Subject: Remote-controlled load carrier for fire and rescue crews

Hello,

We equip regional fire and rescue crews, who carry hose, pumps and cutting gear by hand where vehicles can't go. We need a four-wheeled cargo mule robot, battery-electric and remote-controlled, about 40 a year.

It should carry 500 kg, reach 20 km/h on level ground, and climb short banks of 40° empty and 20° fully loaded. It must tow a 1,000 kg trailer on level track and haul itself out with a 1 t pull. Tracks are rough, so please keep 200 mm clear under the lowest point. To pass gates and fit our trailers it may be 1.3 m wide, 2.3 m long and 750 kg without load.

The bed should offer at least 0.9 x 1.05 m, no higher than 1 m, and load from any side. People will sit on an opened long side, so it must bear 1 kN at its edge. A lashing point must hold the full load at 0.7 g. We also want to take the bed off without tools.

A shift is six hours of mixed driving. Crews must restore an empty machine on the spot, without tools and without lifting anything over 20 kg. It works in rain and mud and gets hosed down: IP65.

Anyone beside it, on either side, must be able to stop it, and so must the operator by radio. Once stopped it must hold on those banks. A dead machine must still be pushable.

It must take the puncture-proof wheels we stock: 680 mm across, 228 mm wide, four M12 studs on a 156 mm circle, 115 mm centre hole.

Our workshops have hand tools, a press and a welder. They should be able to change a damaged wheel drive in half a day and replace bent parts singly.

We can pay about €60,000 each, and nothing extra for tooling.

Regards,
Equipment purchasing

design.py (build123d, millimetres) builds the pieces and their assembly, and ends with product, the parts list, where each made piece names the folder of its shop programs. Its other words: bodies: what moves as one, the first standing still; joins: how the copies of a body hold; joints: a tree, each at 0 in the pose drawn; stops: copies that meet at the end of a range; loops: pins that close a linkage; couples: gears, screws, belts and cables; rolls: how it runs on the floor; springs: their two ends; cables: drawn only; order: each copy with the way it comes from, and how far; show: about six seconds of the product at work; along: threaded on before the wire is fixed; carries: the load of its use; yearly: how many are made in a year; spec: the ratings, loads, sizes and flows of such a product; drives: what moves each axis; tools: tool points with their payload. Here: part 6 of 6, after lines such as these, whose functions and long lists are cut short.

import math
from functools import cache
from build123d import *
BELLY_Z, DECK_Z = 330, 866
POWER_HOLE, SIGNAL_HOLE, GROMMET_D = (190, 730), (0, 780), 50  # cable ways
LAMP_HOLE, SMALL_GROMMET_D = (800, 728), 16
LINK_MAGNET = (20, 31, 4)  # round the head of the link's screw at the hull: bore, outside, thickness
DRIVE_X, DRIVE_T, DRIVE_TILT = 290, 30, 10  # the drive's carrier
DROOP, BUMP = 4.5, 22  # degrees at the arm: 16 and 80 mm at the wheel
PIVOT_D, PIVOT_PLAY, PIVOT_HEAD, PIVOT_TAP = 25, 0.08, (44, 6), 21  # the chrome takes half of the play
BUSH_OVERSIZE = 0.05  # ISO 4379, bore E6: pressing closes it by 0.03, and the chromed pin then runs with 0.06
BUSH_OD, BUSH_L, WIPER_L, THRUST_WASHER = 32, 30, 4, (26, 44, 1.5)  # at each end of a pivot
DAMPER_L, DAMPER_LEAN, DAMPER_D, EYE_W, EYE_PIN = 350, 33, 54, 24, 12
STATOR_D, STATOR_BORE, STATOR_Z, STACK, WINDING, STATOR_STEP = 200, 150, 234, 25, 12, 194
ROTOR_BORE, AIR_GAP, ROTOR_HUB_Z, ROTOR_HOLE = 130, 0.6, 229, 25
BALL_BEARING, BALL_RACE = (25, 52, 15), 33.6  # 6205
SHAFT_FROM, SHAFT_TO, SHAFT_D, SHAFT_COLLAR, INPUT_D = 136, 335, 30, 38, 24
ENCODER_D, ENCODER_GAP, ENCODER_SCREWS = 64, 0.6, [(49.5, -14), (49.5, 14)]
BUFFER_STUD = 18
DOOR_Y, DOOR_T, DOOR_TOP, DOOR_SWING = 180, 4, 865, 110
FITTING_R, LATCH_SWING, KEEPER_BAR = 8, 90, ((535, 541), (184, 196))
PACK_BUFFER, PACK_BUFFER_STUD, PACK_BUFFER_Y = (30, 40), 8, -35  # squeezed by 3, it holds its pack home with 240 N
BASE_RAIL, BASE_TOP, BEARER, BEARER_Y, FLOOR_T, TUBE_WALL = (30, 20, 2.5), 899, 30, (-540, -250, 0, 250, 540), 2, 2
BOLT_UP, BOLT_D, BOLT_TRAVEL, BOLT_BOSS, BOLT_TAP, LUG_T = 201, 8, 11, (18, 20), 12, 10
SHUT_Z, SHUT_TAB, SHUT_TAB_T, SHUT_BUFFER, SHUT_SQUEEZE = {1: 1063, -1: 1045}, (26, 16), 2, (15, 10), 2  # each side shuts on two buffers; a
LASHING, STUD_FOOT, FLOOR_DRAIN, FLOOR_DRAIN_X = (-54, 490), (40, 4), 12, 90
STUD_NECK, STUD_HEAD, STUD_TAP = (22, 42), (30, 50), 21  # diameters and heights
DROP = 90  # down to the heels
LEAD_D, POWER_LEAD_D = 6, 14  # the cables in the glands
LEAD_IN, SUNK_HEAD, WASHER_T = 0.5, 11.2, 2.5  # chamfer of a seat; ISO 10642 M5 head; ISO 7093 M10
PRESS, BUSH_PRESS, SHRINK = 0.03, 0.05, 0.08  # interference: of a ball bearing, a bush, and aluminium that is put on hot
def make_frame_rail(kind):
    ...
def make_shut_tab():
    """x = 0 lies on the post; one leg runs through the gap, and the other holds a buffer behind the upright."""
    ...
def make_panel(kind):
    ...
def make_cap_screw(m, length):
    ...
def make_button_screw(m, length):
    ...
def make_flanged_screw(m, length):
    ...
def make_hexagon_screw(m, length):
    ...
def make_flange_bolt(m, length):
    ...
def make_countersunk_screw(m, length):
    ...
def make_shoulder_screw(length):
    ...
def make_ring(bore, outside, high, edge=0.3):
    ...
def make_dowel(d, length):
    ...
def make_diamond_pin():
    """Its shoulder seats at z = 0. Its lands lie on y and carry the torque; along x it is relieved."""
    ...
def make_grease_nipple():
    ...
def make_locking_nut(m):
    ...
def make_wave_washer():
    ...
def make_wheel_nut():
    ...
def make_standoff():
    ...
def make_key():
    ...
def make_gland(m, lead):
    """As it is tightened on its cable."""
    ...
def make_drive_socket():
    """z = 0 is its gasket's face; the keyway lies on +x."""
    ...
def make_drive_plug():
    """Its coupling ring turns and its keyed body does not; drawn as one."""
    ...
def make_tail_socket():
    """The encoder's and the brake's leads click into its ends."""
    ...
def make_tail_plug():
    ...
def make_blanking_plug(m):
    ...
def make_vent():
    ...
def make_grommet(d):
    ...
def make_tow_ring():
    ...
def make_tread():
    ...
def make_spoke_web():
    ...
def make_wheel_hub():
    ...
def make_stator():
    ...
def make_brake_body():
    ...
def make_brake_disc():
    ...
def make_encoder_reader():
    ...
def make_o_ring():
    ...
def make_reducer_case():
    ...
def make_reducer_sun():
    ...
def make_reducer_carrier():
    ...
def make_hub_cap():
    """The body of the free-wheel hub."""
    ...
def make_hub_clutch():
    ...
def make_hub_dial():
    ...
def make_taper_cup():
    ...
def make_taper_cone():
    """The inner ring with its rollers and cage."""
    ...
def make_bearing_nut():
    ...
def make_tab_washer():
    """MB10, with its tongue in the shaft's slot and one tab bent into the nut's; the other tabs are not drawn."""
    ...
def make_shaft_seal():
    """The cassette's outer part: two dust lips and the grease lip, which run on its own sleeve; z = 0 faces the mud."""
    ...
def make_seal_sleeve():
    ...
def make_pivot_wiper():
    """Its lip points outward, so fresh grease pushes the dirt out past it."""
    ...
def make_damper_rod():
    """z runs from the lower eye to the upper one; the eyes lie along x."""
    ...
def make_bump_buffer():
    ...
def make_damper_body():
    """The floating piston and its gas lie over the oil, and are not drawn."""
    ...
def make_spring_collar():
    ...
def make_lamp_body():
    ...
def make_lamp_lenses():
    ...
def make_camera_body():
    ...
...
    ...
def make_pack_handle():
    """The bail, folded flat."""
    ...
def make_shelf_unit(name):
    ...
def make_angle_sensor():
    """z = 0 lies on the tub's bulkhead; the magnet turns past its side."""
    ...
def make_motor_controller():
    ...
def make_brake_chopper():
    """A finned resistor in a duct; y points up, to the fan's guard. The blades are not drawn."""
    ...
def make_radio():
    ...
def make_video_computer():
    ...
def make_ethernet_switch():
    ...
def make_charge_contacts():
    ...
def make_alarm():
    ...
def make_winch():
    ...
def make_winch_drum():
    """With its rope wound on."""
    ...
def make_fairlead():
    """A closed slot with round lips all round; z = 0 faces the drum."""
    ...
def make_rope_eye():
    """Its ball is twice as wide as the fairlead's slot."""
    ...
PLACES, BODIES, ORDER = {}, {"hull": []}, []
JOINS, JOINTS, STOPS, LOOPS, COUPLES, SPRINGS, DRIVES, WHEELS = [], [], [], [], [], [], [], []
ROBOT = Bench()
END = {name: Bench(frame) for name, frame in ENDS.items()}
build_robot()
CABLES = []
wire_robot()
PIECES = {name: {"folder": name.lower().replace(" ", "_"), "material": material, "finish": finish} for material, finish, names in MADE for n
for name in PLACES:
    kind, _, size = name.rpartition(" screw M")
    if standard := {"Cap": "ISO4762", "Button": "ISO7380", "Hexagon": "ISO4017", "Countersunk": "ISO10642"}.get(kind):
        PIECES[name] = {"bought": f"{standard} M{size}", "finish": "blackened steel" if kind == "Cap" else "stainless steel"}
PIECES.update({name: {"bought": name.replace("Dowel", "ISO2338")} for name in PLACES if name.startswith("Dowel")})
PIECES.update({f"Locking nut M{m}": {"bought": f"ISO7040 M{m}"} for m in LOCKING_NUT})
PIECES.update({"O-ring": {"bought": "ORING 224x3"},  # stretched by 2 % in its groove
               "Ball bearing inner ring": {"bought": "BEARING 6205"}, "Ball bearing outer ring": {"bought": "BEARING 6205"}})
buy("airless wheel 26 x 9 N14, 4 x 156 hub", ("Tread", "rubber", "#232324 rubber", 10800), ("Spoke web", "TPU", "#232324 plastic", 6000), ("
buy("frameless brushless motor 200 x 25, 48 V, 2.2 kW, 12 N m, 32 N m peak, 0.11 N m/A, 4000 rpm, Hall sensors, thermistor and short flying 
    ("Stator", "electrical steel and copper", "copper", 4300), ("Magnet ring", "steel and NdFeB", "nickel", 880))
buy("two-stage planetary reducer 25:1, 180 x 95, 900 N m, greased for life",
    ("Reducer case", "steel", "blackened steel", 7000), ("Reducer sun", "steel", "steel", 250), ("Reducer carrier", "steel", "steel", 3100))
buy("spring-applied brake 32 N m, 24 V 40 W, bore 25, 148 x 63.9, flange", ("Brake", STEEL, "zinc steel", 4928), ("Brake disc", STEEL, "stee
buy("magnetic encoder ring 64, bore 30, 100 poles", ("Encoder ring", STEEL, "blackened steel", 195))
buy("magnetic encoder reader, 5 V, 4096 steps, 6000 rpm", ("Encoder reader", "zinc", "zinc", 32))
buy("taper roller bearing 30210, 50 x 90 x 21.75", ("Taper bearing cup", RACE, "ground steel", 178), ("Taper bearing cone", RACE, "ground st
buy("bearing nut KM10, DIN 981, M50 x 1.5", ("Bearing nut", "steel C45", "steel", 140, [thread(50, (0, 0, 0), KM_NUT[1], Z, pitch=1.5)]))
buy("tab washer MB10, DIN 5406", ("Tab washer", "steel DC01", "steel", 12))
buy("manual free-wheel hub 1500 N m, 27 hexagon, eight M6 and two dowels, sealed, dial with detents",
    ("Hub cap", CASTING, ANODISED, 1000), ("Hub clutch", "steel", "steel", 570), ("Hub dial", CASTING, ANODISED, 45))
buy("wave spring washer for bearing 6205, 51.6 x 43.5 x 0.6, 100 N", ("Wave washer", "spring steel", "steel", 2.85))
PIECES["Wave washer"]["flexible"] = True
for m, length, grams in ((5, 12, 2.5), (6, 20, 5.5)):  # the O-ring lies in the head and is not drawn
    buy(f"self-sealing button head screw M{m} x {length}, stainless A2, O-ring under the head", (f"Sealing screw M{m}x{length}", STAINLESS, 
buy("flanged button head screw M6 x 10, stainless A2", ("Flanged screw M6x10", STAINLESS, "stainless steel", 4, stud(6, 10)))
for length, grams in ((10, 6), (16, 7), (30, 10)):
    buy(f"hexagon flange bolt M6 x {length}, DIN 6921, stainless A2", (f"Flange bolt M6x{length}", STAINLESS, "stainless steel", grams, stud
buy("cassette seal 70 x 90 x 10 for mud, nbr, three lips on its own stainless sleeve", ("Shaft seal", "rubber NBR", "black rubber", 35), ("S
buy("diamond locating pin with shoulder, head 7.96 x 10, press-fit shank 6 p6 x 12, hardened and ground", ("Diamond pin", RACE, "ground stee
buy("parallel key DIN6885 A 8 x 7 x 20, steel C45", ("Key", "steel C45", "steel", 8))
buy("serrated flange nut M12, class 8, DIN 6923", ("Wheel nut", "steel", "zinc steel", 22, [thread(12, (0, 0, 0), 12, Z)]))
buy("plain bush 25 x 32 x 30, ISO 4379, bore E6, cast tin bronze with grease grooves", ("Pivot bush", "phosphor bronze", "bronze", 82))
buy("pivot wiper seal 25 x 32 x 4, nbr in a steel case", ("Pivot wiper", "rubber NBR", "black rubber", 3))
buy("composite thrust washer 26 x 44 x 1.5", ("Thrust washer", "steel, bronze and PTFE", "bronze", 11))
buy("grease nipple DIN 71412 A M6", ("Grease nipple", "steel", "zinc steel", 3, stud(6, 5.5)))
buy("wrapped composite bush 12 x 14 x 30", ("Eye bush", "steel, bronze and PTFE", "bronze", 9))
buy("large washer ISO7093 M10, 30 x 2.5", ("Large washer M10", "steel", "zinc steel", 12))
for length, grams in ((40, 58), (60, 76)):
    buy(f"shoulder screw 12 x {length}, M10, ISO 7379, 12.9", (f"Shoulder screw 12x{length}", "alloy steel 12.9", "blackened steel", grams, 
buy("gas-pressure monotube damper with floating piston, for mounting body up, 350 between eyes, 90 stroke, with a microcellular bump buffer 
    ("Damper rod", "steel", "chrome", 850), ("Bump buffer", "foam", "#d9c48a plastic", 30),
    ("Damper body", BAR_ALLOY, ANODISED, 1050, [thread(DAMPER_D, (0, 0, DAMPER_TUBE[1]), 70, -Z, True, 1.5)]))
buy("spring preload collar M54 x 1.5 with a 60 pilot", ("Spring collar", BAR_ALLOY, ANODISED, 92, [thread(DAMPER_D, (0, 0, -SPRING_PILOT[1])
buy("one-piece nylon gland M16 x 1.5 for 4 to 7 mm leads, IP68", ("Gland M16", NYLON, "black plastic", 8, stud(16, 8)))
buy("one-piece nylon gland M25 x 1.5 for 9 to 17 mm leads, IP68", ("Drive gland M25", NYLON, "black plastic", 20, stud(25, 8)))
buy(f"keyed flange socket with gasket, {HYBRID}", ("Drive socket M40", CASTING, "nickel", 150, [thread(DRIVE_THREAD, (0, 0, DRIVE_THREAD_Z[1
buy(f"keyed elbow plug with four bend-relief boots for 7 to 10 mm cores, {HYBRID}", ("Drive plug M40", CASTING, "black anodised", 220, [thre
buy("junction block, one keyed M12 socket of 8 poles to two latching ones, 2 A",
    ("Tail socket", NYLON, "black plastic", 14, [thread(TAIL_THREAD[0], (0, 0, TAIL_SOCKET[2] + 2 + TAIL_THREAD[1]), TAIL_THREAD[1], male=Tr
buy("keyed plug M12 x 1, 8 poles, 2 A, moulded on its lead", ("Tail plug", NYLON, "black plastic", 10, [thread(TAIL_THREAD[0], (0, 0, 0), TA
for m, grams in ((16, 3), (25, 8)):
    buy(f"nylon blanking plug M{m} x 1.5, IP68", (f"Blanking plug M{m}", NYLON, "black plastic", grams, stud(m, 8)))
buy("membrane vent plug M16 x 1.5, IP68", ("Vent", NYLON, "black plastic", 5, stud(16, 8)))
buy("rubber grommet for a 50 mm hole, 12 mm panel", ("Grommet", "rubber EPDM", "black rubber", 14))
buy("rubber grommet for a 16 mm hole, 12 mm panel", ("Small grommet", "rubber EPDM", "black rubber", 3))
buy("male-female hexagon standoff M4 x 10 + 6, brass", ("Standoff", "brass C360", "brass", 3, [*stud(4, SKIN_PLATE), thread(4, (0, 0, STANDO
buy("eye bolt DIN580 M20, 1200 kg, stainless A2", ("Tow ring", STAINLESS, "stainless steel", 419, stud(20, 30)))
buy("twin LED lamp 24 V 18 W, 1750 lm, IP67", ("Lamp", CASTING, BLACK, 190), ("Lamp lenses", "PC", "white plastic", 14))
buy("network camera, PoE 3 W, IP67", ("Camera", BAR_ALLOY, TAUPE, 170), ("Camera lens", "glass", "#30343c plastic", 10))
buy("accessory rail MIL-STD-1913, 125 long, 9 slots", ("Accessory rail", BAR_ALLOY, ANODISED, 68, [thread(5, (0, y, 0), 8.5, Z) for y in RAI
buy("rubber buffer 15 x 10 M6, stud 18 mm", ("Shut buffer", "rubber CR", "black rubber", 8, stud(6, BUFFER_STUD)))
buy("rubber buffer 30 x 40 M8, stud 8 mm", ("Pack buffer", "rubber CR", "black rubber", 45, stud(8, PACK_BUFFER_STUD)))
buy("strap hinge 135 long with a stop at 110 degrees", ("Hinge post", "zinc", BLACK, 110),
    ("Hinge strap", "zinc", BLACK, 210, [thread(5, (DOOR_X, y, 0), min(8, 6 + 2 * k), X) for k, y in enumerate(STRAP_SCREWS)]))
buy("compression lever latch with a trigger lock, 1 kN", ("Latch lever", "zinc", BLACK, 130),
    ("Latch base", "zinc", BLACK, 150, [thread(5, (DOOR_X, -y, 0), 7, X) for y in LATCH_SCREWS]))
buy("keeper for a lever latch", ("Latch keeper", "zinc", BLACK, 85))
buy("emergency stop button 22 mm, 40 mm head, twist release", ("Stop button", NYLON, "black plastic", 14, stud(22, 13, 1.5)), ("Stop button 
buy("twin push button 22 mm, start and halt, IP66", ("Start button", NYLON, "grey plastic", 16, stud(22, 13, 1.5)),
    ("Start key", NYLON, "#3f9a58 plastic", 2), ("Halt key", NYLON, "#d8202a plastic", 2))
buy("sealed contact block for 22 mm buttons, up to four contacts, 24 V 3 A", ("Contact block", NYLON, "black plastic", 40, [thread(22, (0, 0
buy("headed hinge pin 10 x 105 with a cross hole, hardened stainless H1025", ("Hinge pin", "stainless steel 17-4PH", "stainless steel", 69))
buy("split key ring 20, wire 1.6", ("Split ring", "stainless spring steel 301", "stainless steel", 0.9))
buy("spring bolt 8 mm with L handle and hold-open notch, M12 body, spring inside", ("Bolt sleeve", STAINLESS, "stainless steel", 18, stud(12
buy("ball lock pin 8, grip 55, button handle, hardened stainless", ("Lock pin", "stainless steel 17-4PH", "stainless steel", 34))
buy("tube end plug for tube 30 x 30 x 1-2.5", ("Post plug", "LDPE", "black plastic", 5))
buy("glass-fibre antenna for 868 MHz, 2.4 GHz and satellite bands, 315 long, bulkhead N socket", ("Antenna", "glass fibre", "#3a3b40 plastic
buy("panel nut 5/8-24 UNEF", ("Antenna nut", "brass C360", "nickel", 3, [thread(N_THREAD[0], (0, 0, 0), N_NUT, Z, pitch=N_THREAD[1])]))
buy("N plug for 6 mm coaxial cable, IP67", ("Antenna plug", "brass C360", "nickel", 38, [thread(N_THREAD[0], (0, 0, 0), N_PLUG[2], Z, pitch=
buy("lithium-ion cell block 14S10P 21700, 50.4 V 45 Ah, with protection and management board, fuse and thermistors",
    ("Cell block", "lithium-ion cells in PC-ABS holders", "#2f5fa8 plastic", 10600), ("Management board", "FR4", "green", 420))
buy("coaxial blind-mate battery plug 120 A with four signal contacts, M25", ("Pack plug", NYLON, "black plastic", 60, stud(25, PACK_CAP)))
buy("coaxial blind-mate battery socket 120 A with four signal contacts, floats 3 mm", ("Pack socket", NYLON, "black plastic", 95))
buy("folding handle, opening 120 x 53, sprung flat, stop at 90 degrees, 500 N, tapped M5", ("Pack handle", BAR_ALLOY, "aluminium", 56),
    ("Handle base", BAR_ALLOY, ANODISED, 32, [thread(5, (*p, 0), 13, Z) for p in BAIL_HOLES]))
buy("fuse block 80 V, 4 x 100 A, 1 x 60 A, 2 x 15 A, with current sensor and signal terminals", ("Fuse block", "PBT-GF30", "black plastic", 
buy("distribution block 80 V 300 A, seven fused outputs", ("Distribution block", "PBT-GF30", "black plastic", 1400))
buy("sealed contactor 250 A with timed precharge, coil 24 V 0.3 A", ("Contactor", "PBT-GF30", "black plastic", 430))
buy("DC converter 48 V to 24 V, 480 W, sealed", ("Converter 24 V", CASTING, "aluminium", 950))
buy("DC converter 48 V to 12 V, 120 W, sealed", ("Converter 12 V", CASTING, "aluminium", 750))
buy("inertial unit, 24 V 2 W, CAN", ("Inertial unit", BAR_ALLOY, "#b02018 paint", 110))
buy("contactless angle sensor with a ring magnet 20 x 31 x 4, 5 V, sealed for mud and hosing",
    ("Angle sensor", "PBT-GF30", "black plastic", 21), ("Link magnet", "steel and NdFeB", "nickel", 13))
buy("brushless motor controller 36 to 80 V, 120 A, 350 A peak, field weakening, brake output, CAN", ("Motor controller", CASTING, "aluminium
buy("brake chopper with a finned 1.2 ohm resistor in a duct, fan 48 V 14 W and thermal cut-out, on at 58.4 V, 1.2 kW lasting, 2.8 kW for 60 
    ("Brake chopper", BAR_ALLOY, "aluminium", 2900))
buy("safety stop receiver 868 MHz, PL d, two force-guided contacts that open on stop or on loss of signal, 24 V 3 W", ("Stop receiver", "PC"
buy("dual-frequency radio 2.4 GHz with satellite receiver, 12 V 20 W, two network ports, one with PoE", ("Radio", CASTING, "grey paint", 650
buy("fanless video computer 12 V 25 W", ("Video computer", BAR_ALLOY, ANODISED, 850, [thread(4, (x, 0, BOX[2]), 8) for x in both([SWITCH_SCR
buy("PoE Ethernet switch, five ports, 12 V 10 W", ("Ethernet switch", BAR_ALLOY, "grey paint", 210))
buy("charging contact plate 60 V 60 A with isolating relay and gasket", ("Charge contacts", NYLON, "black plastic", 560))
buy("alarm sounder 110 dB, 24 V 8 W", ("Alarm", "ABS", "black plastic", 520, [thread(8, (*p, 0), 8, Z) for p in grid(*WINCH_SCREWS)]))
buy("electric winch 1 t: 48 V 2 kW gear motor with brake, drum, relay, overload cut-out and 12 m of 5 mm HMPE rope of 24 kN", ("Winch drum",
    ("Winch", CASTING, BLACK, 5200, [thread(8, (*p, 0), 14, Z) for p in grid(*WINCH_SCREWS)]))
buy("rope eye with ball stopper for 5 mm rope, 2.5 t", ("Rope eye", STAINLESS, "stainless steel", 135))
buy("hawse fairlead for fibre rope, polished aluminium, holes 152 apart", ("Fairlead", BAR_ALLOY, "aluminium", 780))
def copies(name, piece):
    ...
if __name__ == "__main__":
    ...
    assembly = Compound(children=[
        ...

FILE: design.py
        *copies("Shut tab", make_shut_tab()),  # Shut tab
        *copies("Side panel", make_panel("side")),  # Side panel
        *copies("End frame rail", make_frame_rail("end")),  # End frame rail
        *copies("End panel", make_panel("end")),  # End panel
        *copies("Dowel 4x16", make_dowel(4, 16)),  # Dowel 4x16
        *copies("Dowel 6x24", make_dowel(6, 24)),  # Dowel 6x24
        *copies("Dowel 8x24", make_dowel(8, 24)),  # Dowel 8x24
        *copies("Dowel 8x70", make_dowel(8, 70)),  # Dowel 8x70
        *copies("Diamond pin", make_diamond_pin()),  # Diamond pin
        *copies("Charge contacts", make_charge_contacts()),  # Charge contacts
        *copies("Pack socket", make_pack_socket()),  # Pack socket
        *copies("Fuse block", make_shelf_unit("Fuse block")),  # Fuse block
        *copies("Distribution block", make_shelf_unit("Distribution block")),  # Distribution block
        *copies("Contactor", make_shelf_unit("Contactor")),  # Contactor
        *copies("Converter 24 V", make_shelf_unit("Converter 24 V")),  # Converter 24 V
        *copies("Converter 12 V", make_shelf_unit("Converter 12 V")),  # Converter 12 V
        *copies("Inertial unit", make_shelf_unit("Inertial unit")),  # Inertial unit
        *copies("Angle sensor", make_angle_sensor()),  # Angle sensor
        *copies("Link magnet", make_ring(*LINK_MAGNET)),  # Link magnet
        *copies("Stop receiver", make_shelf_unit("Stop receiver")),  # Stop receiver
        *copies("Small grommet", make_grommet(SMALL_GROMMET_D)),  # Small grommet
        *copies("Motor controller", make_motor_controller()),  # Motor controller
        *copies("Brake chopper", make_brake_chopper()),  # Brake chopper
        *copies("Grommet", make_grommet(GROMMET_D)),  # Grommet
        *copies("Gland M16", make_gland(16, LEAD_D)),  # Gland M16
        *copies("Blanking plug M25", make_blanking_plug(25)),  # Blanking plug M25
        *copies("Vent", make_vent()),  # Vent
        *copies("Drive gland M25", make_gland(25, POWER_LEAD_D)),  # Drive gland M25
        *copies("Drive socket M40", make_drive_socket()),  # Drive socket M40
        *copies("Drive plug M40", make_drive_plug()),  # Drive plug M40
        *copies("Tail socket", make_tail_socket()),  # Tail socket
        *copies("Tail plug", make_tail_plug()),  # Tail plug
        *copies("Standoff", make_standoff()),  # Standoff
        *copies("Radio", make_radio()),  # Radio
        *copies("Alarm", make_alarm()),  # Alarm
        *copies("Camera", make_camera_body()),  # Camera
        *copies("Camera lens", make_camera_glass()),  # Camera lens
        *copies("Large washer M10", make_ring(10.5, 30, WASHER_T)),  # Large washer M10
        *copies("Start button", make_start_body()),  # Start button
        *copies("Start key", make_start_key()),  # Start key
        *copies("Halt key", make_start_key()),  # Halt key
        *copies("Stop button", make_stop_body()),  # Stop button
        *copies("Stop button head", make_stop_head()),  # Stop button head
        *copies("Contact block", make_contact_block()),  # Contact block
        *copies("Lamp", make_lamp_body()),  # Lamp
        *copies("Lamp lenses", make_lamp_lenses()),  # Lamp lenses
        *copies("Blanking plug M16", make_blanking_plug(16)),  # Blanking plug M16
        *copies("Video computer", make_video_computer()),  # Video computer
        *copies("Ethernet switch", make_ethernet_switch()),  # Ethernet switch
        *copies("Winch", make_winch()),  # Winch
        *copies("Winch drum", make_winch_drum()),  # Winch drum
        *copies("Fairlead", make_fairlead()),  # Fairlead
        *copies("Eye bush", make_ring(EYE_PIN, EYE_PIN + 2 + BUSH_PRESS, DRIVE_T)),  # Eye bush
        *copies("Pivot bush", make_ring(PIVOT_D + BUSH_OVERSIZE, BUSH_OD + BUSH_PRESS, BUSH_L, 0.6)),  # Pivot bush
        *copies("Pivot wiper", make_pivot_wiper()),  # Pivot wiper
        *copies("Thrust washer", make_ring(*THRUST_WASHER)),  # Thrust washer
        *copies("Grease nipple", make_grease_nipple()),  # Grease nipple
        *copies("Reducer case", make_reducer_case()),  # Reducer case
        *copies("Reducer sun", make_reducer_sun()),  # Reducer sun
        *copies("Reducer carrier", make_reducer_carrier()),  # Reducer carrier
        *copies("Taper bearing cup", make_taper_cup()),  # Taper bearing cup
        *copies("Taper bearing cone", make_taper_cone()),  # Taper bearing cone
        *copies("Shaft seal", make_shaft_seal()),  # Shaft seal
        *copies("Seal sleeve", make_seal_sleeve()),  # Seal sleeve
        *copies("Tab washer", make_tab_washer()),  # Tab washer
        *copies("Bearing nut", make_bearing_nut()),  # Bearing nut
        *copies("Key", make_key()),  # Key
        *copies("Magnet ring", make_ring(ROTOR_BORE, STATOR_BORE - 2 * AIR_GAP, STACK + 4)),  # Magnet ring
        *copies("Encoder ring", make_ring(SHAFT_D, ENCODER_D, 10)),  # Encoder ring
        *copies("Ball bearing inner ring", make_ring(BALL_BEARING[0], BALL_RACE, BALL_BEARING[2])),  # Ball bearing inner ring
        *copies("Ball bearing outer ring", make_ring(BALL_RACE + 0.1, *BALL_BEARING[1:])),  # Ball bearing outer ring
        *copies("Stator", make_stator()),  # Stator
        *copies("Wave washer", make_wave_washer()),  # Wave washer
        *copies("Encoder reader", make_encoder_reader()),  # Encoder reader
        *copies("O-ring", make_o_ring()),  # O-ring
        *copies("Brake", make_brake_body()),  # Brake
        *copies("Brake disc", make_brake_disc()),  # Brake disc
        *copies("Damper rod", make_damper_rod()),  # Damper rod
        *copies("Damper body", make_damper_body()),  # Damper body
        *copies("Bump buffer", make_bump_buffer()),  # Bump buffer
        *copies("Spring collar", make_spring_collar()),  # Spring collar
        *copies("Shoulder screw 12x40", make_shoulder_screw(40)),  # Shoulder screw 12x40
        *copies("Locking nut M10", make_locking_nut(10)),  # Locking nut M10
        *copies("Shoulder screw 12x60", make_shoulder_screw(60)),  # Shoulder screw 12x60
        *copies("Rope eye", make_rope_eye()),  # Rope eye
        *copies("Accessory rail", make_accessory_rail()),  # Accessory rail
        *copies("Shut buffer", make_buffer(SHUT_BUFFER, 6, BUFFER_STUD)),  # Shut buffer
        *copies("Locking nut M6", make_locking_nut(6)),  # Locking nut M6
        *copies("Tow ring", make_tow_ring()),  # Tow ring
        *copies("Cell block", make_cell_block()),  # Cell block
        *copies("Management board", make_management_board()),  # Management board
        *copies("Pack plug", make_pack_plug()),  # Pack plug
        *copies("Pack handle", make_pack_handle()),  # Pack handle
        *copies("Handle base", make_handle_base()),  # Handle base
        *copies("Pack buffer", make_buffer(PACK_BUFFER, 8, PACK_BUFFER_STUD)),  # Pack buffer
        *copies("Hinge strap", make_hinge_strap()),  # Hinge strap
        *copies("Hinge post", make_hinge_post()),  # Hinge post
        *copies("Latch base", make_latch_base()),  # Latch base
        *copies("Latch lever", make_latch_lever()),  # Latch lever
        *copies("Latch keeper", make_latch_keeper()),  # Latch keeper
        *copies("Wheel hub", make_wheel_hub()),  # Wheel hub
        *copies("Spoke web", make_spoke_web()),  # Spoke web
        *copies("Tread", make_tread()),  # Tread
        *copies("Wheel nut", make_wheel_nut()),  # Wheel nut
        *copies("Hub cap", make_hub_cap()),  # Hub cap
        *copies("Hub clutch", make_hub_clutch()),  # Hub clutch
        *copies("Hub dial", make_hub_dial()),  # Hub dial
        *copies("Post plug", make_post_plug()),  # Post plug
        *copies("Hinge pin", make_hinge_pin()),  # Hinge pin
        *copies("Split ring", make_split_ring()),  # Split ring
        *copies("Bolt sleeve", make_bolt_sleeve()),  # Bolt sleeve
        *copies("Spring bolt", make_spring_bolt()),  # Spring bolt
        *copies("Lock pin", make_lock_pin()),  # Lock pin
        *copies("Antenna", make_antenna()),  # Antenna
        *copies("Antenna nut", make_antenna_nut()),  # Antenna nut
        *copies("Antenna plug", make_antenna_plug()),  # Antenna plug
        *copies("Button screw M4x8", make_button_screw(4, 8)),  # Button screw M4x8
        *copies("Button screw M4x10", make_button_screw(4, 10)),  # Button screw M4x10
        *copies("Button screw M4x12", make_button_screw(4, 12)),  # Button screw M4x12
        *copies("Button screw M4x16", make_button_screw(4, 16)),  # Button screw M4x16
        *copies("Button screw M5x20", make_button_screw(5, 20)),  # Button screw M5x20
        *copies("Button screw M6x16", make_button_screw(6, 16)),  # Button screw M6x16
        *copies("Button screw M6x20", make_button_screw(6, 20)),  # Button screw M6x20
        *copies("Cap screw M3x10", make_cap_screw(3, 10)),  # Cap screw M3x10
        *copies("Cap screw M3x16", make_cap_screw(3, 16)),  # Cap screw M3x16
        *copies("Cap screw M5x10", make_cap_screw(5, 10)),  # Cap screw M5x10
        *copies("Cap screw M5x12", make_cap_screw(5, 12)),  # Cap screw M5x12
        *copies("Cap screw M5x16", make_cap_screw(5, 16)),  # Cap screw M5x16
        *copies("Cap screw M5x25", make_cap_screw(5, 25)),  # Cap screw M5x25
        *copies("Cap screw M6x12", make_cap_screw(6, 12)),  # Cap screw M6x12
        *copies("Cap screw M6x16", make_cap_screw(6, 16)),  # Cap screw M6x16
        *copies("Cap screw M6x20", make_cap_screw(6, 20)),  # Cap screw M6x20
        *copies("Cap screw M6x25", make_cap_screw(6, 25)),  # Cap screw M6x25
        *copies("Cap screw M6x80", make_cap_screw(6, 80)),  # Cap screw M6x80
        *copies("Cap screw M8x16", make_cap_screw(8, 16)),  # Cap screw M8x16
        *copies("Cap screw M8x20", make_cap_screw(8, 20)),  # Cap screw M8x20
        *copies("Cap screw M8x25", make_cap_screw(8, 25)),  # Cap screw M8x25
        *copies("Cap screw M8x30", make_cap_screw(8, 30)),  # Cap screw M8x30
        *copies("Cap screw M8x110", make_cap_screw(8, 110)),  # Cap screw M8x110
        *copies("Cap screw M8x140", make_cap_screw(8, 140)),  # Cap screw M8x140
        *copies("Cap screw M10x20", make_cap_screw(10, 20)),  # Cap screw M10x20
        *copies("Cap screw M10x30", make_cap_screw(10, 30)),  # Cap screw M10x30
        *copies("Cap screw M20x35", make_cap_screw(20, 35)),  # Cap screw M20x35
        *copies("Countersunk screw M5x16", make_countersunk_screw(5, 16)),  # Countersunk screw M5x16
        *copies("Flanged screw M6x10", make_flanged_screw(6, 10)),  # Flanged screw M6x10
        *copies("Flange bolt M6x10", make_flange_bolt(6, 10)),  # Flange bolt M6x10
        *copies("Flange bolt M6x16", make_flange_bolt(6, 16)),  # Flange bolt M6x16
        *copies("Flange bolt M6x30", make_flange_bolt(6, 30)),  # Flange bolt M6x30
        *copies("Hexagon screw M12x30", make_hexagon_screw(12, 30)),  # Hexagon screw M12x30
        *copies("Hexagon screw M12x35", make_hexagon_screw(12, 35)),  # Hexagon screw M12x35
        *copies("Sealing screw M5x12", make_button_screw(5, 12)),  # Sealing screw M5x12
        *copies("Sealing screw M6x20", make_button_screw(6, 20)),  # Sealing screw M6x20
    ])

FRONT_BOLTS = {f"front drop side bolt {n}": BOLT_TRAVEL for n in (1, 2)}
product = {
    "name": "Four-wheeled cargo mule robot",
    "yearly": 40,
    "pieces": PIECES,
    "bodies": BODIES,
    "joins": JOINS,
    "joints": JOINTS,
    "stops": STOPS,
    "loops": LOOPS,
    "couples": COUPLES,
    "springs": SPRINGS,
    "drives": DRIVES,
    "rolls": {"along": [0, -1, 0], "wheels": WHEELS},
    "tools": [{"on": "Basket floor-1", "at": [0, 0, DECK_Z + BEARER + FLOOR_T], "payload_kg": 500}],
    "carries": [{"on": ["Basket floor-1"], "newtons": 4900}],
    "cables": CABLES,
    "order": ORDER,
    "show": [
        {"move": {"roll": 1200}, "seconds": 1.6},
        {"move": {"front left arm": BUMP, "rear right arm": BUMP}, "seconds": 0.6},
        {"move": {"front left arm": 0, "rear right arm": 0, "front right arm": BUMP, "rear left arm": BUMP}, "seconds": 0.6},
        {"move": {"front right arm": 0, "rear left arm": 0, **FRONT_BOLTS, "right lower latch": LATCH_SWING, "right upper latch": LATCH_SWING}, "seconds": 0.6},
        {"move": {"front drop side": DROP, "right door": DOOR_SWING, "winch": 360}, "seconds": 1.4},
        {"move": {"right pack 1": 300}, "seconds": 0.9},
        {"light": True, "seconds": 0.5},
    ],
    "spec": {"size": [None, 1200, None], "grams": 590000, "volts": 50.4, "watts": 8800, "ip": 65,
             "loads": [*[{"on": f"Tow ring-{n}", "newtons": 5900, "way": [0, 1, 0]} for n in (1, 2)],
                       *[{"joint": f"{side} drop side", "newton_metres": 230} for side in ("left", "front")],  # 1 kN on the outer rail of a lowered side
                       {"on": "Lashing stud-1", "newtons": 3400, "way": [0, -1, 0], "at": [*LASHING, DECK_Z + BEARER + FLOOR_T + STUD_NECK[1]]}]},  # the payload at 0.7 g
}
